Subject: New crop-spraying drone for our contractor range

Hello all,

Our contractors spray rice, maize and orchards on ground too wet or steep for a tractor. They want a battery-powered multirotor drone that does the work of a small boom sprayer. We expect to sell about 1,000 a year, as a middle-priced professional machine: price matters, but downtime in the season matters more.

It must carry 80 litres, with a payload of 85 kg. Ready to fly but without liquid, it should weigh no more than 85 kg. With a full tank it needs total thrust of at least 1.6 times its weight, to pull up over trees, and at least 5 minutes in the air on one battery. It should spray up to 35 L/min, with droplets that the pilot can set in flight from about 50 to 400 microns.

Our landing pads allow 3.8 m each way with the rotors turning. For the road it must pack into 3.1 m long, 1.0 m wide and 1.0 m high with its blades on. One person packs it by hand, without tools, and it must refuse to take off if it isn't properly set up again. The battery should change in under a minute. The tank must come out without tools for washing.

It flies programmed rows by itself, some of them at night. So it must hold its line to a few centimetres, follow the ground, see obstacles ahead and know how much liquid is left.

Expect fertiliser, pesticide, mud, days of 40 °C and a hose-down every evening. The electronics must be sealed to IP67.

Processes and suppliers are up to you.

Regards,
Product manager, spraying equipment

The designer's answer:

### What 80 litres asks of the rotors
I allow 75 kg for the aircraft with its battery. With 85 kg of payload it takes off at 160 kg, or 1,570 N. The 1.6 times in the brief then means 2,500 N.

The pad decides the layout. Four rotors of 1.6 m sweep 8.0 m². Six rotors in the 3.8 m square, with the same gap between tips, could be only about 1.2 m across and sweep 6.5 m². Hover power goes with one over the root of that area, so six would need about a tenth more, plus two more arms, motors and controllers. Four it is. The price is that the aircraft can't fly on after losing a motor. So the flight controller must fence it in over ground clear of people, and hold it below 30 m, 10 m/s and a climb of 3 m/s. If a motor fails, it stops the other three, which may add 4 m/s sideways as they run down. The fall takes up to 3 s and carries the aircraft 14 × 3 = 42 m, and it may slide 20 m more. The fence's margin is therefore 70 m on level ground. Down a steep slope the aircraft may slide on, so there the margin must reach to the foot of the slope. The model doesn't hold these limits yet, and the buyer must still say whether such margins suit.

The shafts stand 1,267.5 mm from the centre on the diagonals. The nearest blade tips clear each other by about 180 mm, and the swept square is 3.4 m. Each motor leans 3° about its arm, which helps the yaw control.

### Motor, controller and battery
Each rotor hovers at 1,570 / 4 = 393 N. The direct-drive outrunner is rated at 25 N m and 1,900 rpm, which is 5 kW and lifts 435 N. Hover therefore takes 393 / 435 × 25 = 23 N m. For seconds it gives 45 N m, and a rotor lifts 735 N at 2,450 rpm. A geared motor would be smaller, but would add a gearbox to seal and grease. Two 6005 bearings carry the shaft; 735 N of lift is small beside their static rating of about 6.5 kN.

The speed controllers sit out on the arms, in finned cases under the rotors' wash. In the body they would need other cooling, and three phase leads at 98 A in hover would cross each fold instead of two battery leads at 72 A.

Loaded hover draws 4 × 72 A for the rotors and about 17 A for the rest, some 305 A. A bought 68.4 V, 34 Ah pack lasts 34 / 305 × 60 = 6.7 minutes to empty. A larger one would add mass that every flight has to lift.

### Blades that fold and mustn't flutter
At 8,000 blades a year, moulded glass-filled nylon beats laid-up carbon. Nylon is soft in twist, so the blades are solid aerofoils, 16 mm thick at the root. One shot that thick would be porous. The middle third is moulded first as a spar, and the rest round it.

At full speed a blade pulls an estimated 10.3 kN. A 10 mm shoulder bolt takes it in double shear: 10,300 / (2 × 78.5) = 66 MPa. The nylon's neck is the weaker place, at 25 MPa; its fatigue is still to be tested. Two 7075 plates join the blades to a block that teeters 5° each way on a pin, over a rubber buffer, which spares the arm much of the blades' bending.

### Packing to a metre wide
Arms that fold down would need more than 822 mm below the joint, and the front arms are only 637 mm above the ground. Folded up, they would stand well over the 1.0 m limit. So they swing flat along the sides on upright pins, the front ones 141° rearward and the rear ones 137° forward. The front arms lie 102 mm higher, so the 55 mm tubes pass each other. Soft TPU clips stop and hold them.

As the arms swing, the aircraft's balance moves with them. By estimate a front arm weighs 8.5 kg and a rear one 9.5 kg. With the battery out, 60 kg remain. If both rear arms are swung forward before the front ones, the weight comes up to 2 × (8.5 × 814 + 9.5 × 459) / 60 = 376 mm ahead of the centre, and the skids' bent feet end at 270 mm. With the front arms back and the rear ones still out, it lies 2 × (8.5 × 466 + 9.5 × 809) / 60 = 388 mm behind. So a straight runner of the same 26 mm tube is welded along each skid, and reaches 480 mm both ways. With the tank and its pumps out too, about 8 kg less, the same sums over 52 kg give 434 mm ahead and 448 mm behind. By these estimates that is inside by only 32 mm, which proves nothing until the arms are weighed. With the tank out they must be folded on level ground, front arm first and one side after the other.

Full thrust bends the joint with 735 N × 0.823 m = 605 N m. In the carbon tube, 2.5 mm thick, that leaves 547 N m at the socket's mouth, or 106 MPa. At the joint two faces meet, with a 12 mm hinge pin on one side and a lever latch on the other. I estimate 7.5 kN on the hinge and 5 kN on the latch. The lever's claw pulls a catch pin 3° past dead centre, so load holds it shut, and a sprung hook guards the lever. A proximity switch under each lever tells the flight controller whether the arm is locked.

### A frame round a lift-out tank
Four 6061 box beams, 60 mm high, make a ring, and the tank drops through it. Welding the corners would soften the beams where the arms load them, and would pull the hinges out of line. Each corner is instead a die-cast tray and lid, bonded and bolted round the beam ends, with a lug of the hinge fork on each. Turned over, the same castings serve front and rear. At 2,000 of each hand a year the tools are worth having. Spacers inside the beams stop the bolts crushing them.

The tank is rotomoulded HDPE with a 4 mm wall: it is large, hollow and of modest number. Its shoulders rest on two rails over four 100 kg load cells, which weigh the liquid. Pumps, filter and flowmeters hang on it and come out with it.

### Droplets independent of flow
A pressure nozzle ties droplet size to flow. A spinning disc sets it by speed, so I use four discs of 68 mm, in pairs below the rear arms and inside the rotors' wash. Two bought peristaltic pumps of 20 L/min feed them. Their rollers never touch the chemical, and pump speed meters the flow.

At 10 L/min, 0.167 kg/s, a disc at 6,900 rpm needs 0.167 × 722 × 0.034² = 0.14 N m, its motor's rating. At 10,000 rpm that torque handles about 7 L/min. The finest droplets therefore cost flow. By the usual disc formula, water at that speed leaves in drops of 3.8 / 1,047 × √(0.072 / (1,000 × 0.068)) = 0.000118 m, or 118 microns. For 50, a disc needs 10,000 × 118 / 50 = 23,600 rpm, so the motors are wound for 24,000. There their 150 W leave 150 / 2,513 = 0.06 N m, which handles 0.06 / (2,513 × 0.034²) = 0.021 kg/s. That is about 1.2 L/min a disc, or 5 in all, less what the air's drag takes. The rim then runs at 85 m/s, which puts only about 9 MPa into the acetal.

### Sensing, sealing and cooling
A radar, LiDAR and camera look ahead. A scanning radar below the nose watches the ground and surroundings, with a floodlight beside it. Two satellite antennas give position and heading. The nose electronics make 47 W, too much for a closed plastic box, so all but the LiDAR and camera lie on a die-cast aluminium tub behind a moulded hood. Thin lids with few screws get foam gaskets, because solid rubber would bow them.

### Cables, assembly and service
Leads, and the rear arms' hoses, cross the folds through rubber-lined ports. Springy turns inside the tubes pay out the 110 mm that folding takes.

The frame comes first, then landing gear, nose, battery bay, tank module, arms, propellers and battery. The battery slides down two off-centre guides, which let it in one way only, onto a blind-mate socket. To remove the tank, lift out the battery, whose handle overhangs it, part two hose couplings and four plugs, and pull two plungers.

### Check against the brief
- **80 L and 85 kg:** 80 L isn't shown, as the estimate of 81 to the brim is too close; the first tank must be measured, and its dome raised if short. The rotors lift the load; the frame's strength under it is to be tested.
- **Empty mass, 85 kg:** likely but not shown, at 75 kg by estimate. It could come out near 78 kg; the first aircraft will be weighed.
- **Thrust, 1.6 times weight:** met on paper, 4 × 735 / 1,570 = 1.9, or about 1.7 in the thinner air of 40 °C, for up to 3 seconds at a time, which is as long as the flight controller lets the battery give its peak current.
- **5 minutes:** not shown. I work out 6.7 to empty and 5.4 with a fifth left, but from an estimated current, which must be measured in hover.
- **35 L/min:** to be tested; the pumps are rated at 40 together, but the flow has to pass 9 mm hoses and 7 mm flowmeters, whose pressure loss must be worked out.
- **50 to 400 microns:** 400 needs only 2,950 rpm. 50 is open: 118 × 10,000 / 24,000 = 49 is too near for a formula, and only at about 5 L/min. If tests give coarser drops, the discs must grow or spin faster.
- **3.8 m pad:** met, 3.4 m.
- **Packed size:** met, about 2.76 × 0.88 × 0.9 m with the blades along the arms.
- **Packing by one person, and the take-off lock:** no tools needed; hand force and lock to be tested. The lock senses only the arms' levers; switches on the battery's latches and the tank's plungers aren't in the model yet, and must be added.
- **Battery in a minute:** to be tested.
- **Tank out without tools:** met: couplings, plugs and plungers all work by hand.
- **Rows, ground, obstacles, night and liquid level:** equipment fitted; accuracy to be tested.
- **IP67, chemicals and 40 °C:** to be tested. Battery, load cells, antennas, radars, lamps, pumps and the rotor motors' windings must also be specified as sealed. I expect about 60 °C in the nose.
- **Price:** not costed. The many die-casting and moulding tools are the risk. Downtime has no figure either: the lives of pump hoses, blades and bearings must be worked out.

These weak spots stay open. The hinge tries to lift the rear lids off their trays; a long screw behind it ties them, and that corner needs a load test. The motors' bearings are bought with seals, as 6005-2RS, and have only those lips against spray; if a hose test wets them, they need an outer seal, which the model lacks. On each side the front arm must be folded first, because the rear arm's motor can't pass it. Blade flutter must be checked on a test stand, with the nylon moist and at 40 °C.

design.py (build123d, millimetres) builds the pieces and their assembly, and ends with product, the parts list, where each made piece names the folder of its shop programs. Its other words: bodies: what moves as one, the first standing still; joins: how the copies of a body hold; joints: a tree, each at 0 in the pose drawn; stops: copies that meet at the end of a range; cables: drawn only; order: each copy with the way it comes from, and how far; show: about six seconds of the product at work; bends: pressed aside as the other moves; limbs: a latch, tab or flap that bends as part of its piece; carries: the load of its use; yearly: how many are made in a year; spec: the ratings, loads, sizes and flows of such a product; drives: what moves each axis; tools: tool points with their payload; balances: it walks, flies, swims or balances. Part 1 of 5:

FILE: design.py
"""Agricultural spraying quadcopter: 80 L tank, four 63 inch rotors on folding arms, four centrifugal atomizers.

The nose points to -y, the aircraft's left side is +x, and the feet stand on z = 0.
"""
import math
from collections import defaultdict, namedtuple
from contextlib import contextmanager
from functools import cache

from build123d import *


# ---- Layout
ROTOR_R = 1267.5            # centre to rotor axis, along the arm
FOLD_R = 445                # centre to the face of the fold
BEAM_Z = 586                # middle of the frame
ARM_RISE = 51               # front arms lie this far above it, rear arms below, so that they fold past each other
CANT = 3                    # each motor leans about its arm, to help its yaw torque
FOLD_ANGLE = {-1: 141, 1: 137}          # front and rear arms
DRAFT = 1.5
CLEAR = {3: 3.4, 4: 4.5, 5: 5.5, 6: 6.6, 8: 9}
CLINCH_HOLE = {5: 6.4, 6: 8.7}
PITCH = {3: 0.5, 4: 0.7, 5: 0.8, 6: 1, 8: 1.25, 12: 1}

# ---- Frame
BEAM_H, BEAM_WALL = 60, 2.5
SIDE_X, SIDE_W, SIDE_END = 240, 40, 205
CROSS_Y, CROSS_W, CROSS_END = 228, 30, 212
NODE_WALL = 4
CLIP_BOLTS, SOCKET_BOLTS, CROSS_BOLTS = (118, 160), (190, 242), (135, 175)
NODE_BOLTS = [(SIDE_X, y) for y in CLIP_BOLTS + SOCKET_BOLTS] + [(x, CROSS_Y) for x in CROSS_BOLTS]
FORK_BOLT, FORK_EAR = (-60, 60), 7        # measured from the fold's face
TIE_BOLTS, TIE_BOSS = [(-7.5, -19.5), (-7.5, 28)], 11          # hold tray and lid together at the fold's face
HEEL_SCREW, HEEL_W, HEEL_THREAD = (-82, -29), 16, 15          # in a pillar behind the hinge, whose pull lifts the lid there
FLANK_R = 130           # the node's flank sweeps from the side beam to the hinge, with no notch
DOWEL_D, DOWEL_SEAT, DOWEL_FIT = 8, 6, 0.03          # hollow dowels round the tie bolts keep the fork's two lugs in line: tight in the tray, sliding in the lid
MOUTH_DRAFT = 4         # the tray's ends, where the die's halves shut on each other
SPACER_D, SLEEVE_OD = 10, 8         # tubes that take the bolts' clamp through the side and cross beams
FACE_STOCK = 2
FACE_BOLT_X, FACE_BOLT_Z = 85, 19       # carry the nose and the battery cradle
HANGER_X, HANGER_T, HANGER_LOW = 60, 3, 435
CELL_Y, CELL_BOLT, CELL_H = 58, 16, 8       # load cells
TANK_RAIL_X, TANK_RAIL_W, TANK_RAIL_T, TANK_RAIL_L = 216, 15, 6, 220
ANTENNA_AT, ANTENNA_EAR, ANTENNA_STEP, ANTENNA_H, NODE_HOLE = (198, 258), 31, 102, 148, 34
HARNESS_AT, HARNESS_HOLE = (198, 261), 38           # the harness enters the frame under the rear nodes, so that the cross beams' flanges stay whole
CELL_PORT_Y, BUSHING_D = 18, 24         # cable holes
CLIP_W, CLIP_WEB, CLIP_FOOT, CLIP_REACH = 28, 5, 6, 18          # horn and jaw reach so far past the folded tube's middle
CLIP_SLEEVE_D, CLIP_SLEEVE_FLANGE = 9, 1            # steel sleeves take the frame bolts' clamp through the clip's foot
ACCESS_D = 12           # lets a screw's head through a beam's near wall
LOCK_D, LOCK_BOSS = 12, 12          # the fine thread of the plungers that lock tank and battery, and its length

# ---- Fold: x along the arm from the fold's face, y toward the latch
HINGE_AT, HINGE_D, BUSH_D = (-25, -44), 12, 14
FORK_GAP, FORK_TOP, FORK_CHEEK = 29.35, 36, 34          # half heights; the wall beside the lever
HINGE_SHIM, PIN_FLOAT = 0.3, 0.6            # rings picked from 0.1 to 0.5 take up the castings' scatter in the fork; the pins are longer by it
BARREL_D, BARREL_H, GUSSET_T = 24, 28, 7
SHIM_T = 0.5            # self-adhesive, picked from 0.3, 0.4, 0.5, 0.6 and 0.8 so that the lever draws the faces tight, and changed as they wear
LEVER_AT, CATCH_AT, LATCH_D, LEVER_HUB_D, LEVER_OPEN = (-14, 44), (24, 46), 8, 15, 60         # shut, the catch pin lies 3 degrees past dead centre
LEVER_T, LEVER_BACK, LEVER_TIP, KEEPER_X = 3, 15, 7, 130          # the claw's back bears 5 kN at full thrust
KEEPER_SEAT, HOOK_T, HOOK_BITE, HOOK_OPEN = 30.5, 1.8, 1.6, 8           # the lever's safety hook, and the degrees that a thumb bends it
KEEPER_EAR, TUBE_INSERT_D, TUBE_INSERT_L = 34, 6, 4.5           # its two screws stand so many degrees round the tube, in bonded inserts
KNUCKLE_L, KNUCKLE_FLOOR, SLEEVE_D, KNUCKLE_BOLT = 78, 4, 63, 20
TUBE_D, TUBE_WALL, TUBE_END, SOCKET_D = 55, 2.5, 1317, 55.2
PORT_D, HOSE_HOLE_R, LOCK_LEAD_HOLE = 40, 1172, 4

# ---- Speed controller: x from its middle, y away from the tube
SADDLE_R, SADDLE_L, SADDLE_FLAT, SADDLE_HOLE = 1078, 108, 33, 25
SADDLE_BORE, SADDLE_STOCK = 55.3, 0.7           # bored, for an even glue line; what the extrusion leaves for that
SADDLE_SCREWS = [(x, z) for x in (-40, 40) for z in (-19, 19)]
STEM_BOLT_Z, STEM_BOLT_PITCH, RIB_W = -37, 28, 16
ESC_R, ESC_L, ESC_H, ESC_LID_T = 1063, 162, 80, 4
ESC_GASKET, ESC_GASKET_FREE, ESC_PAD_D = 1, 1.5, 7.6       # a gasket of closed-cell EPDM foam; pads on the case stop its squeeze
ESC_HOLE_X = -23
ESC_Y = SADDLE_FLAT + ESC_LID_T + ESC_GASKET
ESC_BOARD_Y, ESC_PAD_T, ESC_BASE_T, ESC_TOP_Y = 53, 0.5, 4.5, 73        # the board's back lies on the finned base, with a thin pad between
ESC_FLOOR_Y = ESC_BOARD_Y + ESC_PAD_T
ESC_BAY_X, ESC_BAY_Y = -12, 67          # the room for the capacitors
ESC_SCREWS = [(x, z) for x in (-74, 74) for z in (-33, 33)]
ESC_BOARD, ESC_BOARD_CORNER = (146, 68), 13.5
ESC_BOARD_SCREWS = [(x, s * z) for x, z in ((-69, 16.6), (-7.3, 29.5), (68, 17)) for s in (1, -1)]
ESC_AMPS, ESC_BRIDGES, ESC_FET_ROWS = 120, (6.5, 29.5, 52.5), (20.5, -7)        # the three half bridges, and their high and low switches
ESC_INLETS, ESC_PHASES = [(ESC_HOLE_X, 6.5), (ESC_HOLE_X, -6.5)], [(x + 6.2, 7) for x in ESC_BRIDGES]
ESC_SOCKET_D, ESC_SOCKET_H, PLUG_BACK = 21, 11, 30          # the harness plugs into the board as the case goes on
PHASE_Z, PHASE_Y, ESC_WIRE_HOLE = (-11, 0, 11), 46.5, 5.6
PHASE_SOCKET_X, PHASE_PLUG_X = (75, 83), 98         # inner end and shoulder of the motor's socket, and the back of its plug
ROD_ANTENNA_AT = (-65, 35)
BOARD_T, ESC_BOARD_T = 1.6, 2

# ---- Motor mount: z from the arm's axis
MOUNT_L, MOUNT_D, MOUNT_RIB, MOUNT_RIB_Y = 99, 63, 5, 34
MOTOR_Z, POST_D, POST_H, OUTRIGGER_T, OUTRIGGER_W = 52, 12, 18, 7, 17           # the motor stands on four posts, and each post on an outrigger
POST_X, POST_Y = 36, 41
MOUNT_LUG, MOUNT_CLAMP_X, MOUNT_CLAMP_Z, COVER_SCREW_X, COVER_SCREW_Y = 11, 32, -39, 14, 6
MOUNT_PAD_Z = 34        # under the screw that clocks the mount on the tube

# ---- Motor: z from its feet
KEY_W, KEY_H = 6, 1.5           # the stator's key
MOTOR_SCREWS = [(x, y) for x in (-POST_X, POST_X) for y in (-POST_Y, POST_Y)]
PILOT_D, PILOT_H, LIP_D = 56, 2, 42
SHAFT_D, BEARING_D, BEARING_W, BEARING_LOW, BEARING_TOP = 25, 47, 12, 4, 48
SPACER_L = BEARING_TOP - BEARING_LOW - 2 * BEARING_W
CIRCLIP_T, CIRCLIP_GROOVE_D, CIRCLIP_GROOVE_W = 1.75, 49.5, 1.85            # DIN 472 for a bore of 47; it holds the bearings up when the warm base lets go of them
STATOR_D, STATOR_Z, STATOR_H, SLOTS, POLES = 146, 20, 30, 36, 42
CAN_D, CAN_BORE, CAN_Z, RIM_D, RIM_Z, BELL_TOP = 162, 154, 16, 184, 54, 65
CAN_FLANGE, CAN_FLANGE_BORE, CAN_SCREW_R, CAN_SCREW_COUNT = (51, 56), 142.4, 74.8, 6
SHAFT_HEAD_D, SHAFT_HEAD_H, HUB_PILOT_D, HUB_PILOT_H = 31, 3, 12, 5         # the shaft's end centres the propeller
YOKE_SCREWS = [(x, y) for x in (-11, 11) for y in (-20, 20)]

# ---- Hub and blades: x along the blades, z from the teeter pin
TEETER_Z, TEETER_D, TEETER = 43, 10, 5          # above the bell; pin; degrees each way to the hard stops
YOKE_L, YOKE_W, YOKE_GAP, YOKE_BASE, YOKE_H = 42, 78, 56, 10, 60
YOKE_RIB_Y, BUFFER_NIP = (8, 13), 1         # the stops, and the preload of the buffer between them
BLOCK_L, BLOCK_H, BLOCK_BOLT, BLOCK_DROP = 64, 20, 25, 2
HUB_DOWELS, HUB_DOWEL_D, HUB_DOWEL_L = [(14, 12), (-14, -12)], 5, 28            # place the clamp plates on the block, by a hole and a slot
PLATE_T, PLATE_W, BLADE_PIVOT, BLADE_BUSH, BLADE_BOLT, ROOT_H, ROOT_D = 5, 40, 58, 18, 10, 16, 48
HUB_GRIP, BLADE_THREAD, BLADE_THREAD_L = BLOCK_H + 2 * PLATE_T, 8, 13          # the pivot bolt's plain shoulder bears in both plates
BLADE_HEAD_D, BLADE_HEAD_H, BLADE_SHIM = 16, 4, 1           # a ring under its head keeps the shoulder off the lock nut
BLADE_WASHER = (BLOCK_H - ROOT_H) / 2
BLADE_SWING, BLADE_NIP = 95, 0.3           # the sleeve is short by the nip, so that the pivot's lock nut sets the blade's drag
# radius, leading edge, trailing edge, height of the chord's middle, pitch, thickness
BLADE_ROWS = [(77.5, 21, -21, 0, 0, 15.4), (97, 20, -23, 0, 6, 14.8), (125, 23, -29, -1, 16, 14), (165, 35, -47, -3, 20, 13), (205, 44, -58, -2, 19, 12.5),
              (260, 46, -58, 2, 17, 12), (340, 44, -53, 8, 14, 11), (430, 39, -48, 15, 12, 9.5), (520, 32, -43, 22, 10.5, 8),
              (610, 24, -39, 28, 9, 6.5), (690, 14, -36, 33, 8, 5), (750, 0, -37, 35, 7, 3.8), (785, -16, -39, 33, 6, 2.6), (799, -31, -42, 30, 6, 1.8)]
SPAR_END, SPAR_COVER, SPAR_BOSS, SPAR_PIP = 690, 2, 24, 2           # the blade's first shot: where it ends, the least nylon before its edge, its eye, and the pips that hold it in the mould

# ---- Atomizers: x from the bracket's stem, z from the arm's axis
STEM_R = SADDLE_R + STEM_BOLT_PITCH / 2
STEM_HALF, STEM_PAD, STEM_PORT_Z = 15, 12.5, -72
ATOMIZERS = [(-129, -203, 7), (114, -203, -27)]          # x, z, lean
STEM_SCREWS = [(0, -78), (0, -142), (-86, -178), (76, -180)]
ATOMIZER_D, ATOMIZER_FLOOR, ATOMIZER_SCREW, BARB_Y, PEG_D = 42, -58, 12.5, -29, 3
DISC_D, DISC_Z, DISC_T, DISC_VANES, SPINDLE_D = 68, -75, 2, 24, 5

# ---- Landing gear
LEG_D, LEG_WALL = 26, 3
LEG_BEND = 58           # the tightest that the tube bears
LEG_TOP, LEG_KNEE, SKID_Z, TRACK = (251, 216), 489, 121, 666
SKID_Y = (-346, -190, -134, 297, 358, 540)       # toe, foot, raised middle, foot, heel
RUNNER_X, RUNNER_END = TRACK / 2 + LEG_D, 480           # a straight tube outside each skid's feet; it keeps the aircraft standing in any order of folding
SOCKET_L, SOCKET_BOLT_Z, SOCKET_FLANGE, SOCKET_PAD, SOCKET_PAD_Z = 44, -18, 6, 17, -11
BRACE_D, BRACE_WALL, BRACE_Z = 22, 1.5, 243
TEE_D, TEE_GAP, TEE_EAR, TEE_SCREWS = 33, 0.4, 4.5, [(21, 32), (21, -32), (-24, 25), (-24, -19)]
COLLAR_L, COLLAR_BOLT, COLLAR_TAB = 16, -21, 5
DRUM_D, DRUM_X, DRUM_L, DRUM_DROP, DRUM_PCD = 100, -83, 139, 72, 60
LAMP_X, LAMP_EARS, LEG_CLIP_Z = 106, 32, 405

# ---- Nose and radar
NOSE_FRONT, BAND_FRONT, NOSE_SEAM, NOSE_BACK, NOSE_WALL = -410, -436, -290, -251, 2.5
NOSE_SEAL, NOSE_SEAL_FREE = 1.5, 2.2            # a foam strip in the seam
LIDAR_Z, LIDAR_D, CAMERA_Z, CAMERA_D = 589, 58, 654, 15
LIDAR_SCREWS, CAMERA_SCREWS = [(x, LIDAR_Z + z) for x in (-28, 28) for z in (-28, 28)], [(-18, CAMERA_Z), (18, CAMERA_Z)]
SENSOR_Y = BAND_FRONT + 14
NOSE_SCREW_X, NOSE_SCREW_Y = 70, NOSE_SEAM - 8
# x, z, width, height, depth
MODULES = {"Flight controller": (0, 634, 110, 44, 30), "Radio": (-78, 535, 60, 36, 22), "RTK receiver": (78, 535, 60, 36, 20), "Bus hub": (0, 530, 50, 36, 18),
           "Vision computer": (-78, 586, 70, 36, 22)}
MODULE_Y, NOSE_PORT_D = NOSE_BACK - 13, 24
TUB_WALL, PLINTH_DRAFT = 3, 3           # each module lies on a plinth of the tub, on heat-conducting paste
RADAR_W, RADAR_Y, RADAR_Z, RADAR_GROOVES, RADAR_PITCH = 272, (-249, -177), (337, 536), 8, 28
RADAR_SCREWS = [(-196, 455), (-196, 515)]

# ---- Tank and pumps
TANK_WALL, TANK_FLOOR, TANK_SHOULDER = 4, 258, BEAM_Z + BEAM_H / 2 + CELL_H + TANK_RAIL_T
TANK_WAIST, TANK_FRONT, TANK_BACK, TANK_TOP, TANK_BEADS = 204, -164, 202, 806, (330, 430, 530)         # 4.5 and more clear of the frame, for the rotomoulding's scatter
# height, half width, front, back, and how full the plan is (2 would be an ellipse)
DOME_ROWS = [(TANK_SHOULDER, 229, -221, 227, 4.2), (650, 247, -231, 240, 4), (675, 259, -235, 247, 3.8), (705, 262, -229, 248, 3.7), (735, 259, -208, 246, 3.6),
             (760, 247, -176, 240, 3.5), (780, 222, -135, 230, 3.3), (794, 183, -88, 217, 3.1), (802, 140, -42, 204, 2.9), (TANK_TOP, 100, 0, 194, 2.8)]
# The stepped recess in each flank: y and z of each step, and x of its floor
FLANK_STEPS = [([(-72, 200), (60, 200), (60, 366), (-72, 366)], 157), ([(-55, 330), (0, 330), (0, 465), (-55, 465)], 190)]
FLANK_EDGE, SHOULDER_R = 7, 3           # blends round each step's mouth and under the shoulder
DIMPLE_D, DIMPLE_DEPTH = 16, 14           # for the lock pins
NECK_Y, NECK_D, NECK_TOP, NECK_HOLE = 118, 120, TANK_TOP + 18, 100.2
SUMP_Y, SUMP_D, SUMP_BORE, SUMP_END, SUMP_THREAD = -88, 60, 46, 176, 16
PORT_PITCH = 3          # the threads of the filler and the outlet
CARRIER_T, TANK_BOSS_H, TANK_BOSS_PILOT, TANK_BOSS_PILOT_L = 4, 7, 8, 3
CARRIER_TOP = TANK_FLOOR - TANK_BOSS_H
CARRIER_LOW = CARRIER_TOP - CARRIER_T
CARRIER_SCREWS = [(s * x, y) for s in (1, -1) for x, y in ((80, -34), (48, 112))]         # into bosses under the tank's floor
PUMP_Y, PUMP_Z, PUMP_SCREWS = 22, 192, [(x, y) for x in (52, 88) for y in (-36, 36)]        # the pumps lie head to head inside their cover
PUMP_PORT_X, SUCTION_Z, DELIVERY_Z, FILTER_BARB = 16, 216, 160, 40
SUCTION_BARB, SUCTION_BORE, DELIVERY_BARB = 16.5, 12.6, 9.5        # for hoses of 16 and 9 bore
ELBOW_Y, ELBOW_L, ELBOW_STEM = -40, 24, 14
FAIRING_TOP, FAIRING_LOW, FAIRING_WALL, KEEL_LOW = TANK_FLOOR - 3, 182, 2.5, 145
FAIRING_SCREWS = [(70, y) for y in (-24, 24)]           # into each pump, from its axis
METER_T, METER_Z, METER_INLET, METER_OUTLET, METER_SCREWS = 19, 328, -12, 14, [(-10, 9), (12, 9)]           # a flowmeter lies in each flank's lower step
METER_X = FLANK_STEPS[0][1] + TANK_BOSS_H + METER_T / 2
GUARD_D, GUARD_W, GUARD_L, GUARD_BEND, GUARD_TILT = 10, 74, 152, 22, 11
GUARD_AT, GUARD_SCREWS = (48, 173, 160), [(-24, 154), (24, 154)]            # the middle of a loop's rear bar

# ---- Battery and power
BATTERY_VOLTS = 68.4
BATTERY_W, BATTERY_Y, BATTERY_Z = 190, (254, 404), (464, 800)
HANDLE_D, HANDLE_X, HANDLE_BEND, HANDLE_ROOT, HANDLE_BAR = 24, 96, 28, (294, 792), (198, 850)          # the loop that shows above the tank: y and z of its roots and of its bar
CRADLE_T, CRADLE_W, CRADLE_LOCK = 3, 194, (325, 585)
GUIDE_Y, GUIDE_T, GUIDE_Z, GUIDE_SCREWS, GUIDE_PLAY = (272, 297), 12, (474, 616), (492, 545, 598), 0.5          # off the battery's middle, so that it goes in one way only
SOCKET_Y, STUD_PITCH, SOCKET_PLAY = 328, 42, 1
BUS_Z, BUS_T, BUS_L, BUS_W, BUS_PLAY = BATTERY_Z[0] - 22, 4, 92, 32, 0.3
LUG_X, LUG_Y, FEED_X = 38, 7.5, 20          # from a bar's middle: the rotors' leads, and the power board's feed
BOX_W, BOX_L, BOX_WALL, BOX_STEP, BOX_LOW = 150, 120, 2.5, 428, 384
BOX_SEAL, BOX_SEAL_FREE, BOX_LID_T, BOX_PAD_D = 2, 3, 3, 8         # both gaskets are of closed-cell EPDM foam; pads stop their squeeze
BOX_PORT_D, BOX_SMALL_D, BOX_SMALL_Y, BOX_SMALL_Z = 11, 19, 38, 402
BOX_SCREWS = [(x, SOCKET_Y + s * (BOX_L / 2 + 4.5)) for x in (-62, 0, 62) for s in (1, -1)]
POWER_BOARD, POWER_BOARD_CORNER, POWER_BOARD_Z = (124, 96), 2, BUS_Z - 24       # it hangs under the busbars, its plugs and fuses toward the lid
POWER_BOARD_SCREWS = [(x, y) for x in (-56, 56) for y in (-42, 42)]
POWER_INLETS, POWER_WIRE_HOLE = [(40, 4), (-40, 4)], 4.4
BRANCHES = [("left pump", 200, 5), ("left atomizers", 300, 7), ("flight controller", 37, 1), ("floodlight", 80, 2), ("right atomizers", 300, 7), ("right pump", 200, 5)]       # watts, fuse
RAILS = [("flowmeters and load cells", 4), ("LiDAR and camera", 10), ("front radar", 11), ("scanning radar", 11)]         # watts at 12 V


# ======== Sketch and feature helpers ========

ADD, CUT, KEEP, ASIDE = Mode.ADD, Mode.SUBTRACT, Mode.INTERSECT, Mode.PRIVATE
UP, DOWN, LEFT, RIGHT, AFT, FORE = (0, 0, 1), (0, 0, -1), (1, 0, 0), (-1, 0, 0), (0, 1, 0), (0, -1, 0)
SIDES = (1, -1)
Bore = namedtuple("Bore", "at along d depth tap reamed sink blind", defaults=(0, False, 0, False))
Form = namedtuple("Form", "skin room")      # a moulded or cast piece: its outer body, and the hollows opened from behind


def tan(degrees):
    return math.tan(math.radians(degrees))


def polar(radius, degrees):
    return radius * math.cos(math.radians(degrees)), radius * math.sin(math.radians(degrees))


def spot(u, v, w, axis):
    """A point of a profile that lies across the axis at w: (x, y) across z, (x, z) across y, (y, z) across x."""
    return Vector({"z": (u, v, w), "y": (u, w, v), "x": (w, u, v)}[axis])


def rectangle(u0, u1, v0, v1, r=0):
    return [(u0, v0, r), (u1, v0, r), (u1, v1, r), (u0, v1, r)]


def both_sides(half):
    """A profile that is symmetric about u = 0, from its half at u > 0."""
    return [*half, *((-p[0], *p[1:]) for p in reversed(half))]


def legs(points):
    """Each corner of a closed profile: its place, its radius, and the directions to its neighbours."""
    flat = [Vector(p[0], p[1]) for p in points]
    return [(b, p[2] if len(p) > 2 else 0, (a - b).normalized(), (c - b).normalized()) for p, a, b, c in zip(points, flat[-1:] + flat, flat, flat[1:] + flat)]


def corner_runs(points, w, axis):
    """Each corner as one point, or as the start, middle and end of its arc."""
    runs = []
    for b, r, back, on in legs(points):
        half = math.radians(back.get_angle(on)) / 2
        arc = [b + back * (r / math.tan(half)), b + (back + on).normalized() * (r / math.sin(half) - r), b + on * (r / math.tan(half))] if r else [b]
        runs.append([spot(p.X, p.Y, w, axis) for p in arc])
    return runs


def outline(points, w=0, axis="z"):
    """The sketch of a closed profile of corners (u, v) or (u, v, radius)."""
    runs, edges = corner_runs(points, w, axis), []
    for run, following in zip(runs, runs[1:] + runs):
        edges += [Edge.make_three_point_arc(*run)] if len(run) == 3 else []
        edges += [Edge.make_line(run[-1], following[0])] if (run[-1] - following[0]).length > 1e-6 else []
    return Face(Wire(edges))


def inset(points, by):
    """The profile moved inward."""
    turn = math.copysign(1, sum(a[0] * b[1] - a[1] * b[0] for a, b in zip(points, points[1:] + points)))
    moved = []
    for b, r, back, on in legs(points):
        convex = math.copysign(1, on.cross(back).Z * turn)
        p = b + (back + on).normalized() * (convex * by / math.sin(math.radians(back.get_angle(on)) / 2))
        moved.append((p.X, p.Y, max(r - convex * by, 0.25) if r else 0))
    return moved


def tapered(points, levels, axis="z"):
    """A solid through levels (w, inset) of one profile: its sides are planes, and its rounded corners cones."""
    most = max(by for _, by in levels)
    points = [(p[0], p[1], max(p[2], most + 0.3) if len(p) > 2 and p[2] else 0) for p in points]
    rings = [corner_runs(inset(points, by), w, axis) for w, by in levels]
    faces = [outline(inset(points, by), w, axis) for w, by in (levels[0], levels[-1])]
    for near, far in zip(rings, rings[1:]):
        for a, b, c, d in zip(near, far, near[1:] + near, far[1:] + far):
            faces.append(Face(Wire.make_polygon([a[-1], c[0], d[0], b[-1]])))
            if len(a) == 3:
                centre = Edge.make_three_point_arc(*a).arc_center
                faces.append(Face.revolve(Edge.make_line(a[0], b[0]), (a[0] - centre).get_angle(a[2] - centre), Axis(centre, (a[0] - centre).cross(a[1] - centre))))
    return Solid(Shell(faces))


def placed(shape, mode):
    """Adds a finished shape to the piece that is being built, or cuts it away."""
    if mode != ASIDE:
        add(shape, mode=mode)
    return shape


def prism(points, w0, w1, axis="z", draft=0, mode=ADD):
    """Extrudes a profile from w0 to w1; with draft it narrows toward w1."""
    face, way = outline(points, w0, axis), spot(0, 0, w1 - w0, axis)
    if not draft:
        return extrude(face, way.length, dir=way, mode=mode)
    return placed(tapered(points, [(w0, 0), (w1, way.length * tan(draft))], axis), mode)


def prisms(points, w0, w, w1, axis="z", draft=DRAFT, mode=ADD):
    """Extrudes a profile both ways from the parting at w, with draft."""
    return placed(tapered(points, [(k, abs(k - w) * tan(draft)) for k in (w0, w, w1)], axis), mode)


def spun(points, at=(0, 0, 0), along=UP, mode=ADD):
    """Revolves a profile (radius, height) about an axis."""
    return revolve(Plane(at, z_dir=along) * outline(points, axis="y"), Axis(at, along), mode=mode)


def rod(d, at, along, length, draft=0, mode=ADD):
    """A round boss or hole; with draft it narrows along its way."""
    return spun([(0, 0), (d / 2, 0), (d / 2 - length * tan(draft), length), (0, length)], at, along, mode)


def ring(outer, inner, z0, z1, mode=ADD):
    return spun(rectangle(inner / 2, outer / 2, z0, z1), mode=mode)


def around(shape, count, start=0, mode=ADD):
    """A polar pattern about z."""
    add([shape.rotate(Axis.Z, start + 360 * k / count) for k in range(count)], mode=mode)


def cushion(profiles, radius, wall=0):
    """The convex body that lies inside all the profiles (points, axis, from, to, draft), with its edges rounded; with wall, the room in it."""
    with BuildPart() as core:
        for k, (points, axis, w0, w1, draft) in enumerate(profiles):
            prism(inset(points, radius), w0, w1, axis, draft, KEEP if k else ADD)
    return core.part.solid().offset_3d(None, radius - wall)


def clearance(size, at, along, depth):
    return Bore(at, along, CLEAR[size], depth)


def inside_screw(size, at, along, across):
    """The screw's head passes a beam's near wall and bears on the far one, so that it doesn't crush the beam."""
    return [Bore(at, along, ACCESS_D, BEAM_WALL + 1), clearance(size, tuple(Vector(at) + Vector(along) * across), tuple(-Vector(along)), BEAM_WALL + 1)]


def tapped(size, at, along, thread):
    return Bore(at, along, round(size - PITCH[size], 1), thread + 2 * PITCH[size], (size, thread))


def reamed(d, at, along, depth, lead_in=0, blind=False):
    return Bore(at, along, d, depth, reamed=True, sink=lead_in and d + 2 * lead_in, blind=blind)


def drill(bores):
    """Cuts drilled, tapped, reamed and countersunk holes."""
    tools = []
    for b in bores:
        r = b.d / 2
        wall = [(b.tap[0] / 2, 0), (b.tap[0] / 2, b.tap[1]), (r, b.tap[1])] if b.tap else [(b.sink / 2, 0), (r, b.sink / 2 - r)] if b.sink else [(r, 0)]
        tools.append(spun([(0, 0), *wall, (r, b.depth), (0, b.depth + r * tan(31))], b.at, b.along, ASIDE))
    add(tools, mode=CUT)


def finished(form, bores=(), cuts=()):
    """A moulding or casting after its machining."""
    with BuildPart() as p:
        add(form.skin)
        for hollows in filter(None, (form.room, cuts)):
            add(hollows, mode=CUT)
        if bores:
            drill(bores)
    return p.part


def flat_piece(edge, thick, holes, windows=()):
    """Cut from sheet: an outline, round holes (x, y, d) and other openings."""
    with BuildPart() as p:
        prism(edge, 0, thick)
        for x, y, d in holes:
            rod(d, (x, y, 0), UP, thick, mode=CUT)
        for window in windows:
            prism(window, 0, thick, mode=CUT)
    return p.part


def handed(shape, hand, plane=Plane.XZ):
    return shape if hand > 0 else shape.mirror(plane)


def mirrored(form, plane=Plane.XZ):
    return Form(form.skin.mirror(plane), [r.mirror(plane) for r in form.room])


def bent_rod(points, radius, d, wall=0):
    """Sweeps a rod or tube through corners with one bend radius."""
    with BuildPart() as p:
        with BuildLine() as path:
            FilletPolyline(*points, radius=radius)
        with BuildSketch(Plane(points[0], z_dir=Vector(points[1]) - Vector(points[0]))):
            Circle(d / 2)
            if wall:
                Circle(d / 2 - wall, mode=CUT)
        sweep(path=path.line)
    return p.part


# ======== Frame ========

BEAM_TOP, BEAM_LOW = BEAM_Z + BEAM_H / 2, BEAM_Z - BEAM_H / 2
NODE_AXIS = ARM_RISE - BEAM_H / 2           # the arm's axis above the node's split
CELL_BOLTS = [s * CELL_Y + k * CELL_BOLT for s in SIDES for k in SIDES]
SIDE_BEAM_BORES = [*(Bore((0, s * y, BEAM_H / 2), DOWN, SPACER_D + 0.2, BEAM_H) for s in SIDES for y in (*CLIP_BOLTS, SOCKET_BOLTS[0])),
                   *(b for y in CELL_BOLTS for b in inside_screw(5, (0, y, -BEAM_H / 2), UP, BEAM_H)),
                   Bore((SIDE_W / 2, 0, 0), RIGHT, LOCK_D + 0.3, SIDE_W), Bore((0, CELL_PORT_Y, BEAM_H / 2), DOWN, 8, BEAM_WALL + 1)]
FACE_BOLTS = [(s * FACE_BOLT_X, k * FACE_BOLT_Z) for s in SIDES for k in SIDES]
CROSS_BEAM_BORES = [*(Bore((s * x, 0, BEAM_H / 2), DOWN, SLEEVE_OD + 0.2, BEAM_H) for s in SIDES for x in CROSS_BOLTS),
                    *(b for s in SIDES for b in inside_screw(6, (s * HANGER_X, 0, BEAM_H / 2), DOWN, BEAM_H)),
                    *(b for x, z in FACE_BOLTS for b in inside_screw(6, (x, CROSS_W / 2, z), FORE, CROSS_W)),
                    Bore((0, -CROSS_W / 2, 0), AFT, NODE_HOLE, BEAM_WALL + 1)]


def box_beam(width, end, axis, bores):
    with BuildPart() as p:
        section = rectangle(-width / 2, width / 2, -BEAM_H / 2, BEAM_H / 2)
        prism(section, -end, end, axis)
        prism(inset(section, BEAM_WALL), -end, end, axis, mode=CUT)
        drill(bores)
    return p.part


def make_side_beam():
    return box_beam(SIDE_W, SIDE_END, "y", SIDE_BEAM_BORES)


def make_cross_beam():
    return box_beam(CROSS_W, CROSS_END, "x", CROSS_BEAM_BORES)


def on_diagonal(points):
    """From the fold's own x and y to the frame's corner."""
    return [((FOLD_R + x - y) / math.sqrt(2), (FOLD_R + x + y) / math.sqrt(2), *r) for x, y, *r in points]


# A corner node is a tray and a lid, bonded and bolted together round the beams' ends. Each carries one lug of the fork; the rear ones are turned over.
NODE_PLAN = [(214, 100), (266, 100), (266, 230.6, FLANK_R), *on_diagonal([(FACE_STOCK, -25), (FACE_STOCK, 34), (-30, 34), (-30, 54)]),
             (222, 286, 6), (178, 286, 12), (152, 262, 12), (152, 249), (120, 249), (120, 207), (196, 207, 6), (214, 189, 6)]
FORK_PLAN = on_diagonal([(-85, -25, 6), (-64, -25), (-42, -61, 15), (-5, -61, 16), (-5, -36), (FACE_STOCK, -24), (FACE_STOCK, 34), (-4, 40), (-4, 54, 9), (-34, 54, 9), (-85, 36, 6)])
FORK_WINDOWS = [on_diagonal([(-65, -25), (8, -25), (8, -70), (-65, -70)]), on_diagonal(rectangle(-30, 8, FORK_CHEEK, 62))]
FOLD_FACE = on_diagonal(rectangle(-SHIM_T, 10, -40, 45))
NODE_PORT = (-14, 22.5)         # the cables' way through the fold's face


def fork_ear(way):
    x, y = FORK_BOLT
    prism(on_diagonal([(x - 9, y - 18), (x - 9, y + 8, 7), (x + 9, y + 8, 7), (x + 9, y - 18)]), 0, way, draft=DRAFT)


def heel_pillar(way):
    (x, y), half = HEEL_SCREW, HEEL_W / 2
    prism(on_diagonal([(x - half, y + 11), (x - half, y - half, 7.5), (x + half, y - half, 7.5), (x + half, y + 11)]), 0, way, draft=DRAFT)


def tie_bosses(way, height):
    for x, y in on_diagonal(TIE_BOLTS):
        rod(TIE_BOSS, (x, y, 0), (0, 0, way), height, -0.7, CUT)


def tie_cores(points, start, way, length, mode=ASIDE):
    return [rod(CLEAR[6] - 0.6, (x, y, start), way, length, 0.7, mode) for x, y in on_diagonal(points)]


def sloping_floor(wall):
    """All above the gusset that rises from the beams to the fork."""
    low, high = -BEAM_H - NODE_WALL + wall, NODE_AXIS - FORK_TOP + (FORK_TOP - FORK_GAP if wall else 0)
    side = [(150, low), (FOLD_R - 60 - wall / 2, low), (FOLD_R - 14 + (1 if wall else 0), high), (FOLD_R + 20, high), (FOLD_R + 20, 5), (150, 5)]
    return prism(side, -150, 150, "y", mode=ASIDE).rotate(Axis.Z, 45)


@cache
def node_tray_form(hand):
    if hand < 0:
        return mirrored(node_tray_form(1), Plane.YZ)
    depth, lug = BEAM_H + NODE_WALL, NODE_AXIS - FORK_GAP
    with BuildPart() as skin:
        prism(NODE_PLAN, 0, -depth, draft=DRAFT)
        add(sloping_floor(0), mode=KEEP)
        prism(FORK_PLAN, 0, NODE_AXIS - FORK_TOP, draft=DRAFT)
        fork_ear(-FORK_EAR)
        heel_pillar(-HEEL_THREAD - 7)
        ends = prism(rectangle(120, 400, 100, 400), 0, -depth - 1, draft=MOUTH_DRAFT, mode=ASIDE)
        add(ends, mode=KEEP)
    with BuildPart() as room:
        prism(inset(NODE_PLAN, NODE_WALL), 0, -BEAM_H, draft=DRAFT)
        prism(rectangle(218, 262, 92, 130), 0, -BEAM_H, draft=DRAFT)        # mouths for the beams
        prism(rectangle(112, 146, 211, 245), 0, -BEAM_H, draft=DRAFT)
        add(sloping_floor(NODE_WALL), mode=KEEP)
        add(ends, mode=KEEP)
        prism(on_diagonal(rectangle(-5, 10, -40, 45)), -20, 0, draft=3, mode=CUT)        # a thick lip behind the fold's face
        prism(on_diagonal([(-112, -50), (-30, -50), (-30, -18), (-56, -18), (-86, -23), (-112, -42)]), -BEAM_H, 0, draft=DRAFT, mode=CUT)       # and a thick wall behind the hinge
        tie_bosses(-1, FORK_TOP - NODE_AXIS)
    windows = [prism(w, 0, lug, draft=DRAFT, mode=ASIDE) for w in FORK_WINDOWS]
    pilot = rod(4.6, (*on_diagonal([HEEL_SCREW])[0], 0), DOWN, HEEL_THREAD, 2.5, ASIDE)
    return Form(skin.part, [room.part, *windows, pilot, *tie_cores(TIE_BOLTS, 0, DOWN, FORK_TOP - NODE_AXIS)])


@cache
def node_lid_form(hand):
    if hand < 0:
        return mirrored(node_lid_form(1), Plane.YZ)
    top, lug = NODE_AXIS + FORK_TOP, NODE_AXIS + FORK_GAP
    with BuildPart() as skin:
        add(tapered(FORK_PLAN, [(0, 0), (top - 2, (top - 2) * tan(DRAFT)), (top, top * tan(DRAFT) + 2)]))
        prism(NODE_PLAN, 0, NODE_WALL, draft=DRAFT)
        fork_ear(NODE_WALL)
        heel_pillar(top)
        tie_cores([*TIE_BOLTS, HEEL_SCREW], top, DOWN, top / 2, CUT)
        ramp = prism([(FOLD_R - 90, 0), (FOLD_R - 81, 0), (FOLD_R - 81, 26), (FOLD_R - 90, NODE_WALL)], -50, 50, "y", mode=ASIDE).rotate(Axis.Z, 45)
        add(ramp & prism(on_diagonal(rectangle(-95, -78, -24.5, -8)), 0, 40, draft=DRAFT, mode=ASIDE))        # leads the hinge's load back into the lid
    with BuildPart() as duct:
        prism(on_diagonal([(-81, -21, 4), (-4, -21, 4), (-4, 30, 4), (-34, 30, 3), (-34, 49.5, 4), (-81, 33, 4)]), 0, top - NODE_WALL, draft=DRAFT)
        prism(on_diagonal(rectangle(-12, 8, *NODE_PORT)), 0, NODE_AXIS + PORT_D / 2, draft=DRAFT)
        tie_bosses(1, top)
    hole = rod(HARNESS_HOLE, (*HARNESS_AT, 0), UP, NODE_WALL, 3, ASIDE)
    windows = [prism(w, 0, lug, draft=DRAFT, mode=ASIDE) for w in FORK_WINDOWS]
    return Form(skin.part, [duct.part, hole, *windows, *tie_cores([*TIE_BOLTS, HEEL_SCREW], 0, UP, top / 2)])


def node_bores(hand, lid):
    """Drilled from the outside, down into the lid and up into the tray; the same jig reams the dowels' seats from the split."""
    way, lug = (DOWN, NODE_AXIS + FORK_TOP) if lid else (UP, NODE_AXIS - FORK_TOP)
    hinge, lever, ear, heel = ((hand * x, y) for x, y in on_diagonal([HINGE_AT, LEVER_AT, FORK_BOLT, HEEL_SCREW]))
    bores = [clearance(6, (hand * x, y, NODE_WALL if lid else -BEAM_H - NODE_WALL), way, NODE_WALL) for x, y in NODE_BOLTS]
    bores += [clearance(6, (*ear, NODE_WALL if lid else -FORK_EAR), way, FORK_EAR), clearance(6, (*heel, lug), way, lug) if lid else tapped(6, (*heel, 0), DOWN, HEEL_THREAD)]
    bores += [clearance(6, (hand * x, y, lug), way, abs(lug)) for x, y in on_diagonal(TIE_BOLTS)]
    bores += [reamed(DOWEL_D + (DOWEL_FIT if lid else -DOWEL_FIT), (hand * x, y, 0), UP if lid else DOWN, DOWEL_SEAT, blind=True) for x, y in on_diagonal(TIE_BOLTS)]
    bores += [reamed(d, (x, y, lug), way, 8, 0.5) for d, (x, y) in ((HINGE_D, hinge), (LATCH_D, lever))]
    return bores + [tapped(4, (hand * (ANTENNA_AT[0] + s * ANTENNA_EAR), ANTENNA_AT[1], NODE_WALL), DOWN, 6) for s in SIDES if lid]


def node_half(form, hand, lid):
    face = handed(prism(FOLD_FACE, -20, 60, mode=ASIDE), hand, Plane.YZ)        # the open stop, milled flat
    return finished(form(hand), node_bores(hand, lid), [face])


def make_node_tray_right():
    return node_half(node_tray_form, 1, False)


def make_node_tray_left():
    return node_half(node_tray_form, -1, False)


def make_node_lid_right():
    return node_half(node_lid_form, 1, True)


def make_node_lid_left():
    return node_half(node_lid_form, -1, True)


def clip_seat(end):
    """Where a folded front (-1) or rear (1) arm passes its clip, from the clip's foot."""
    (x, y), = on_diagonal([HINGE_AT])
    nx, ny = polar(-HINGE_AT[1], 135 - FOLD_ANGLE[end])
    return x + nx + (-sum(CLIP_BOLTS) / 2 - y - ny) / tan(45 - FOLD_ANGLE[end]) - SIDE_X, ARM_RISE - BEAM_H / 2 - NODE_WALL


CLIP_LUG = (CLIP_BOLTS[1] - CLIP_BOLTS[0]) / 2
CLIP_BORES = [Bore((0, s * CLIP_LUG, CLIP_FOOT + 1), DOWN, CLIP_SLEEVE_D, CLIP_FOOT + 1) for s in SIDES]


@cache
def arm_clip_form(end):
    """A hooked horn on a wedge, over a flat jaw. Of soft TPU (Shore 55 D, 120 MPa): the tube lifts the horn's tip by 5 mm, and it holds a folded arm with about 60 N."""
    (x, z), half, seat = clip_seat(end), CLIP_W / 2, TUBE_D / 2 + 0.3
    web = [(-12, 0), (28, 0), (28, -48, 2), (x - 22, z - 34, 14)]
    jaw = [(x + CLIP_REACH, z - 33.5, 2), (x + CLIP_REACH, z - 26.3, 1), (x, z - 26.3)]
    horn = [(x + CLIP_REACH - 3, z + 18), (x + CLIP_REACH + 0.5, z + 26, 1.5), (x + 7, z + 34, 22), (x - 14, z + 37, 40), (x - 40, z + 31, 30), (-12, CLIP_FOOT + 5, 2)]
    pocket = [(-8, CLIP_FOOT + 0.3, 0.8), (12, CLIP_FOOT + 0.3), (32.5, 4.5, 4), (32.5, -40, 1.5), (x - 23, z - 29.7, 8), (x - 11, z - 29.7, 0.8), (x - 27, z - 19, 20), (x - 33.5, z, 20), (x - 28, z + 18, 20), (x - 8, z + 32, 0.8),
              (x - 16, z + 32, 20), (x - 39, z + 26.5, 20), (-8, CLIP_FOOT + 3.5, 0.8)]
    with BuildPart() as skin:
        prisms([*web, *jaw, *horn], -half, 0, half, "y", 1)
        prisms(rectangle(-11, 11, 0, CLIP_FOOT + 0.2), -CLIP_LUG - 9, 0, CLIP_LUG + 9, "y", 0.6)
        for s in SIDES:
            rod(2 * seat, (x, 0, z), (0, s, 0), half + 1, 134 - FOLD_ANGLE[end], CUT)      # a waisted seat, since the arm lies askew
            prism(pocket, s * (half + 1), s * CLIP_WEB / 2, "y", 1, CUT)
    return Form(skin.part, [])


def make_upper_clip():
    return finished(arm_clip_form(-1), CLIP_BORES)


def make_lower_clip():
    return finished(arm_clip_form(1), CLIP_BORES)


@cache
def radome_form():
    outer = [(0, 0), (25.8, 0), (24.5, ANTENNA_STEP - 3, 4), (21, ANTENNA_STEP, 2), (20.2, ANTENNA_H, 4), (0, ANTENNA_H)]
    with BuildPart() as skin:
        spun(outer)
        prism(rectangle(-ANTENNA_EAR - 6, ANTENNA_EAR + 6, -6, 6, 5), 0, 4, draft=DRAFT)
    room = spun([(0, 0), (23.5, 0), (22.2, ANTENNA_STEP - 4, 2), (18.7, ANTENNA_STEP - 1, 4), (17.9, ANTENNA_H - 2.3, 2), (0, ANTENNA_H - 2.3)], mode=ASIDE)
    return Form(skin.part, [room, *(rod(4.7, (s * ANTENNA_EAR, 0, 0), UP, 4, DRAFT, ASIDE) for s in SIDES)])


def make_radome():
    return finished(radome_form())


# ======== Landing gear ========

SOCKET_TOP = BEAM_LOW - NODE_WALL
SOCKET_LUGS = [(SIDE_X - LEG_TOP[0], y - LEG_TOP[1]) for y in SOCKET_BOLTS]
SOCKET_BORES = [Bore((0, 0, 0), DOWN, LEG_D + 0.25, SOCKET_L + 1), *(clearance(6, (x, y, 0), DOWN, SOCKET_FLANGE) for x, y in SOCKET_LUGS),
                clearance(5, (SOCKET_PAD, 0, SOCKET_BOLT_Z), RIGHT, 2 * SOCKET_PAD)]


@cache
def leg_socket_form():
    (x, y) = SOCKET_LUGS[1]
    with BuildPart() as skin:
        prism([(x - 10, -y - 9, 8), (x + 9, -y - 9, 8), (20, -11, 8), (20, 11, 8), (x + 9, y + 9, 8), (x - 10, y + 9, 8)], 0, -SOCKET_FLANGE, draft=DRAFT)
        rod(34.5, (0, 0, 0), DOWN, SOCKET_L, DRAFT)
        prism(rectangle(-18.4, 18.4, -7, 7, 2), 0, -28, draft=DRAFT)
    return Form(skin.part, [rod(LEG_D - 0.5, (0, 0, 0), DOWN, SOCKET_L, 1, ASIDE)])


def make_leg_socket():
    return finished(leg_socket_form(), SOCKET_BORES, [prism(rectangle(s * SOCKET_PAD, s * 25, -12, 12), SOCKET_PAD_Z, -SOCKET_L, mode=ASIDE) for s in SIDES])


def landing_path(side):
    """The corners of a landing frame, front to rear; all but its two ends lie in one leaning plane."""
    def lean(y, z):
        return side * (TRACK / 2 - (TRACK / 2 - LEG_TOP[0]) * (z - LEG_D / 2) / (LEG_KNEE - LEG_D / 2)), y, z
    skid = [lean(y, SKID_Z if k in (2, 3) else LEG_D / 2) for k, y in enumerate(SKID_Y)]
    ends = [[(side * LEG_TOP[0], s * LEG_TOP[1], z) for z in (SOCKET_TOP, LEG_KNEE)] for s in (-1, 1)]
    return [*ends[0], *skid, *reversed(ends[1])]


def landing_bores(side):
    return [clearance(5, (side * LEG_TOP[0] + LEG_D / 2, s * LEG_TOP[1], SOCKET_TOP + SOCKET_BOLT_Z), RIGHT, LEG_D) for s in SIDES]


def landing_frame(side):
    with BuildPart() as p:
        add(bent_rod(landing_path(side), LEG_BEND, LEG_D, LEG_WALL))
        drill(landing_bores(side))
    return p.part


def make_landing_frame_left():
    return landing_frame(1)


def make_landing_frame_right():
    return landing_frame(-1)


def make_skid_runner():
    with BuildPart() as p:
        spun(rectangle(LEG_D / 2 - LEG_WALL, LEG_D / 2, -RUNNER_END, RUNNER_END), along=AFT)
    return p.part


def on_leg(side, end, z):
    """The point of the front (-1) or rear (1) leg at a height, and the way up that leg."""
    knee, foot = (Vector(p) for p in landing_path(side)[::-end][1:3])
    return foot + (knee - foot) * ((z - foot.Z) / (knee.Z - foot.Z)), (knee - foot).normalized()


def brace_end(end):
    return round(on_leg(1, end, BRACE_Z)[0].X - 17)


def brace(end):
    with BuildPart() as p:
        spun(rectangle(BRACE_D / 2 - BRACE_WALL, BRACE_D / 2, -brace_end(end), brace_end(end)), along=LEFT)
    return p.part


def make_front_brace():
    return brace(-1)


def make_rear_brace():
    return brace(1)


@cache
def tee_form(end, hand):
    """Half of the clamp between a leg (along z) and a brace (toward -x)."""
    rise = -on_leg(1, end, BRACE_Z)[1].X
    branch = (-math.sqrt(1 - rise ** 2), 0, rise)
    with BuildPart() as skin:
        spun([(0, -46), (14, -46), (TEE_D / 2, -43), (TEE_D / 2, 43), (14, 46), (0, 46)])
        spun([(0, 0), (14.5, 0), (14.5, 53), (12, 56), (0, 56)], along=branch)
        prism([(0, -40), (-16, -38, 4), (-48, -6, 4), (-46, 20, 4), (-16, 40, 4), (0, 40)], 0, TEE_EAR, "y", 3)
        for x, z in TEE_SCREWS[:2]:
            prism(rectangle(8, x + 6, z - 7, z + 7, 5), 0, TEE_EAR, "y", 3)
        prism(rectangle(-70, 40, -60, 60), TEE_GAP, 30, "y", mode=KEEP)
    room = [rod(LEG_D, (0, 0, -50), UP, 100, mode=ASIDE), rod(BRACE_D, (0, 0, 0), branch, 60, mode=ASIDE),
            *(rod(4.8, (x, 0, z), AFT, TEE_EAR, DRAFT, ASIDE) for x, z in TEE_SCREWS)]
    return Form(handed(skin.part, hand), [handed(r, hand) for r in room])


def make_front_tee_a():
    return finished(tee_form(-1, 1))


def make_front_tee_b():
    return finished(tee_form(-1, -1))


def make_rear_tee_a():
    return finished(tee_form(1, 1))


def make_rear_tee_b():
    return finished(tee_form(1, -1))


COLLAR_BORES = [clearance(4, (0, COLLAR_TAB, COLLAR_BOLT), FORE, 2 * COLLAR_TAB)]


@cache
def collar_form():
    half = COLLAR_L / 2
    with BuildPart() as skin:
        prisms(rectangle(-COLLAR_TAB, COLLAR_TAB, COLLAR_BOLT - 7, 0, 1), -half, 0, half, "x", 0.6)
        for way in (LEFT, RIGHT):
            rod(BRACE_D + 7, (0, 0, 0), way, half, 1)
            rod(BRACE_D, (0, 0, 0), way, half, -0.6, CUT)
            prism(rectangle(-1.1, 1.1, COLLAR_BOLT - 8, 0), way[0] * half, 0, "x", 0.6, CUT)
    return Form(skin.part, [])


def make_collar():
    return finished(collar_form(), COLLAR_BORES)


DRUM_SCREWS = [(y, z - DRUM_DROP) for y, z in (polar(DRUM_PCD / 2, a) for a in (0, 90, 180, 270))]
DRUM_CUP_L, DRUM_FLOOR, DRUM_BOLT, DRUM_TAB = 32, 4, (16, 21), 5.5
DRUM_CUP_BORES = [reamed(BRACE_D, (DRUM_CUP_L, 0, 0), RIGHT, DRUM_CUP_L + 1), clearance(4, (DRUM_BOLT[0], DRUM_TAB, DRUM_BOLT[1]), FORE, 2 * DRUM_TAB)]

@cache
def drum_cup_form():
    """Holds the scanning radar by one end, from a slit collar on the front brace."""
    centre, mouth = (DRUM_CUP_L, 0, -DRUM_DROP), DRUM_CUP_L
    neck = both_sides([(2, -18), (11.4, -19.3), (10.8, -9.6), (6, -13.4), (2, -14.5)])         # cored from both ends
    with BuildPart() as skin:
        spun([(0, 0), (54.5, 0), (53.9, mouth, 4), (0, mouth)], centre, RIGHT)
        rod(30, (mouth, 0, 0), RIGHT, mouth, 1)
        prism(both_sides([(14.6, -22), (13.6, -4)]), mouth, 0, "x", 1)
        prism(rectangle(-DRUM_TAB - 0.15, DRUM_TAB + 0.15, 8, DRUM_BOLT[1] + 7, 2), mouth, 0, "x", 0.6)
        prism(neck, 0, mouth / 2 - 1.5, "x", 1, CUT)
    seat = spun([(0, 0), (DRUM_D / 2 + 0.8, 0), (DRUM_D / 2 + 0.3, mouth - DRUM_FLOOR, 2), (0, mouth - DRUM_FLOOR)], centre, RIGHT, ASIDE)
    room = [prism(neck, mouth, mouth / 2 + 1.5, "x", 1, ASIDE), seat, rod(BRACE_D - 0.3, (mouth, 0, 0), RIGHT, mouth, 0.5, ASIDE),
            prism(rectangle(-1.6, 1.6, 5, DRUM_BOLT[1] + 10), mouth, 0, "x", 0.6, ASIDE),
            *(rod(d, (DRUM_FLOOR, y, z), RIGHT, DRUM_FLOOR, DRAFT, ASIDE) for d, (y, z) in [(14, (0, -DRUM_DROP)), *((4.8, yz) for yz in DRUM_SCREWS)])]
    return Form(skin.part, room)


def make_drum_cup():
    return finished(drum_cup_form(), DRUM_CUP_BORES)


# ======== Fold ========

KNUCKLE_BLOCK, KNUCKLE_SEAT, CATCH_L = 38, FORK_TOP - 0.5, 30
KNUCKLE_GATE = (33.5, FORK_TOP + 0.2)           # a flat pad, on which the gate is trimmed
KNUCKLE_SINKS = [(11.2, KNUCKLE_BOLT, 1), (9, 8.5, 5.5), (5, 27.2, 5.5)]         # the screw's seat, and a core each side of it: diameter, x, depth
KNUCKLE_BORES = [reamed(BUSH_D, (*HINGE_AT, BARREL_H), DOWN, 2 * BARREL_H + 1), reamed(LATCH_D - 0.02, (*CATCH_AT, CATCH_L / 2 + 1), DOWN, CATCH_L + 3),
                 *(tapped(5, (KNUCKLE_BOLT, 0, s * KNUCKLE_SEAT), (0, 0, -s), 10) for s in SIDES)]          # two short screws pin the tube, and leave its bore free


@cache
def knuckle_form():
    """Parted on the tube's upright plane; the socket, the face, the barrel's ends and the screws' seats are formed by slides."""
    x, y = HINGE_AT
    with BuildPart() as skin:
        prisms(rectangle(-2, KNUCKLE_BLOCK, -FORK_TOP, FORK_TOP, 2), -35, 0, 33, "y")
        for s in SIDES:         # pockets leave a cross of ribs
            prism([(4.5, s * 32.6, 1.5), (34.5, s * 32.6, 1.5), (19.5, s * 3, 1.5)], -36, -9, "y", DRAFT, CUT)
            prism([(19.5 + s * 16, 29, 1.5), (19.5 + s * 16, -29, 1.5), (19.5 + s * 1.4, 0, 1.5)], -36, -12, "y", DRAFT, CUT)
            prism(rectangle(3.5, 34.5, s * 16.2, s * 32.6, 2), 34, 9, "y", DRAFT, CUT)
        spun([(0, 0), (SLEEVE_D / 2, 0), (SLEEVE_D / 2, KNUCKLE_L - 2), (SLEEVE_D / 2 - 1, KNUCKLE_L), (0, KNUCKLE_L)], along=LEFT)
        prism(rectangle(-5, 0, -40, 40), -40, 40, "y", mode=CUT)
        prism(rectangle(KNUCKLE_GATE[0] - 3.5, KNUCKLE_GATE[0] + 3.5, FORK_TOP - 2, KNUCKLE_GATE[1]), -2.9, 2.9, "y")
        prism(rectangle(0, 3.3, -BARREL_H, BARREL_H), -33, -51, "y", DRAFT)
        prisms(rectangle(-2.4, 1, 0.4 - BARREL_H, BARREL_H - 0.4), -51, y, -27.2, "y", 1)
        rod(BARREL_D, (x, y, -BARREL_H), UP, 2 * BARREL_H)
        ear = prism([(x - 16, y + 16.5, 15), (x - 16, y - 16, 15), (x + 6, y - 16, 10), (0, -51), (0, -27.5)], -BARREL_H, BARREL_H, mode=ASIDE)
        for z in (-24.5, -12.25, 0, 12.25, 24.5):
            add(ear & prisms(rectangle(-60, 10, z - 2.8, z + 2.8), y - 20, y, y + 20, "y", mode=ASIDE))
        gusset = prism([(x + 6, y - 16), (KNUCKLE_BLOCK - 2, -35), (KNUCKLE_BLOCK - 2, -9), (0, -9), (0, -35), (x + 6, y)], -FORK_TOP, FORK_TOP, mode=ASIDE)
        for s in SIDES:         # carry the hinge's 7.5 kN into the block
            add(gusset & prism(rectangle(-30, 45, s * (BARREL_H - 1 - GUSSET_T), s * (BARREL_H - 1)), -9, y - 17, "y", 1, ASIDE))
        lug = prism([(8, 25), (CATCH_AT[0] - 9.5, CATCH_AT[1] + 9.5, 7), (CATCH_AT[0] + 8, CATCH_AT[1] + 9.5, 7), (36, 25)], -20, 20, mode=ASIDE)
        for s in SIDES:
            add(lug & prism(rectangle(0, 45, s * 9.2, s * (CATCH_L / 2 + 0.9)), 25, CATCH_AT[1] + 12, "y", DRAFT, ASIDE))
    room = [rod(SOCKET_D - 1, (KNUCKLE_L, 0, 0), RIGHT, KNUCKLE_L - KNUCKLE_FLOOR, 0.5, ASIDE), rod(PORT_D, (0, 0, 0), LEFT, KNUCKLE_FLOOR, 3, ASIDE)]
    for s in SIDES:
        room += [rod(BUSH_D - 0.5, (x, y, s * BARREL_H), (0, 0, -s), BARREL_H, 1, ASIDE), *(rod(d, (u, 0, s * (KNUCKLE_SEAT + 1)), (0, 0, -s), deep, 5, ASIDE) for d, u, deep in KNUCKLE_SINKS)]
    return Form(skin.part, room)


def make_knuckle():
    return finished(knuckle_form(), KNUCKLE_BORES, [rod(SOCKET_D, (KNUCKLE_FLOOR, 0, 0), LEFT, KNUCKLE_L, mode=ASIDE)])


HUB_H, WAVE_GAP = FORK_GAP - 0.05, 0.8
LEVER_BORES = [reamed(LATCH_D + 0.03, (0, 0, HUB_H), DOWN, 2 * HUB_H + 1)]
CLAW, PAST_CENTRE = CATCH_AT[0] - LEVER_AT[0], CATCH_AT[1] - LEVER_AT[1]
SEAT_R, CLAW_CAM, CLAW_TIP, CLAW_STOCK = LATCH_D / 2 + 0.02, -7, -8, 0.5            # the cam runs on so many degrees round the pivot; the lead-in ends at the tip
CLAW_FACE = [(CLAW + SEAT_R, PAST_CENTRE), (CLAW + SEAT_R, 0), polar(CLAW + SEAT_R, CLAW_CAM), (CLAW + SEAT_R + 0.5, CLAW_TIP)]
LEVER_HEEL = (LEVER_AT[1] - FORK_CHEEK - (NODE_AXIS + 9) * tan(DRAFT)) / math.sin(math.radians(LEVER_OPEN))       # meets the node when the lever is open


@cache
def lever_form():
    """Pivots on the node. Its claw draws the knuckle's catch pin up a lead-in, over a cam round the pivot, and into a seat past dead centre, where the load holds it shut."""
    with BuildPart() as skin:
        rod(LEVER_HUB_D, (0, 0, HUB_H), DOWN, HUB_H + FORK_GAP - WAVE_GAP)
        half = [(-LEVER_HEEL, 9), (CLAW + 12, 9), (CLAW + 14, 18.5, 1), (92, 18.5, 3), (98, 13, 3), (122, 13, 3), (126, LEVER_TIP, 2), (167, LEVER_TIP, 5)]
        prism([*half, *((p[0], -p[1], *p[2:]) for p in reversed(half))], 0, LEVER_T, "y", 3)
        prism(rectangle(-LEVER_HEEL, CLAW + 12, -9, 9), 0, 5, "y", 3)
        prism(rectangle(CLAW - 15, CLAW + 12, -9, 9, 1), 0, LEVER_BACK, "y", 3)
        prism(rectangle(CLAW + SEAT_R - 1, CLAW + 12, -9, 9), 0, CLAW_TIP, "y", 3)
    pins = [rod(LATCH_D - 0.9, (0, 0, z), (0, 0, -z), abs(z), 0.5, ASIDE) for z in (HUB_H, WAVE_GAP - FORK_GAP)]
    seat = both_sides([(SEAT_R - 1, 0), (SEAT_R - 1.3, PAST_CENTRE + SEAT_R - CLAW_STOCK, 2.2)])
    return Form(skin.part, [prism([(CLAW + u, *more) for u, *more in seat], -12, 12, mode=ASIDE), *pins])


def claw_slot():
    """What the mill takes out of the claw."""
    seat, centre, cam, tip = CLAW_FACE
    with BuildPart() as p:
        with BuildSketch():
            with BuildLine():
                Polyline(cam, tip, (CLAW - SEAT_R, CLAW_TIP), (CLAW - SEAT_R, PAST_CENTRE))
                RadiusArc((CLAW - SEAT_R, PAST_CENTRE), seat, SEAT_R)
                Line(seat, centre)
                RadiusArc(centre, cam, CLAW + SEAT_R)
            make_face()
        extrude(amount=12, both=True)
    return p.part


def make_lever():
    return finished(lever_form(), LEVER_BORES, [claw_slot()])


def make_stop_shim():
    with BuildPart() as p:
        prism(rectangle(-25, 31, -34, 34, 2), 0, SHIM_T)
        rod(PORT_D + 1, (0, 0, 0), UP, SHIM_T, mode=CUT)
    return p.part


KEEPER_L, KEEPER_HALF, HOOK_FACE, HOOK_Y = 16, 10.4, LEVER_TIP + 0.3, LEVER_AT[1] + LEVER_T + 0.2
KEEPER_WAYS = [Vector(0, *polar(1, s * KEEPER_EAR)) for s in SIDES]
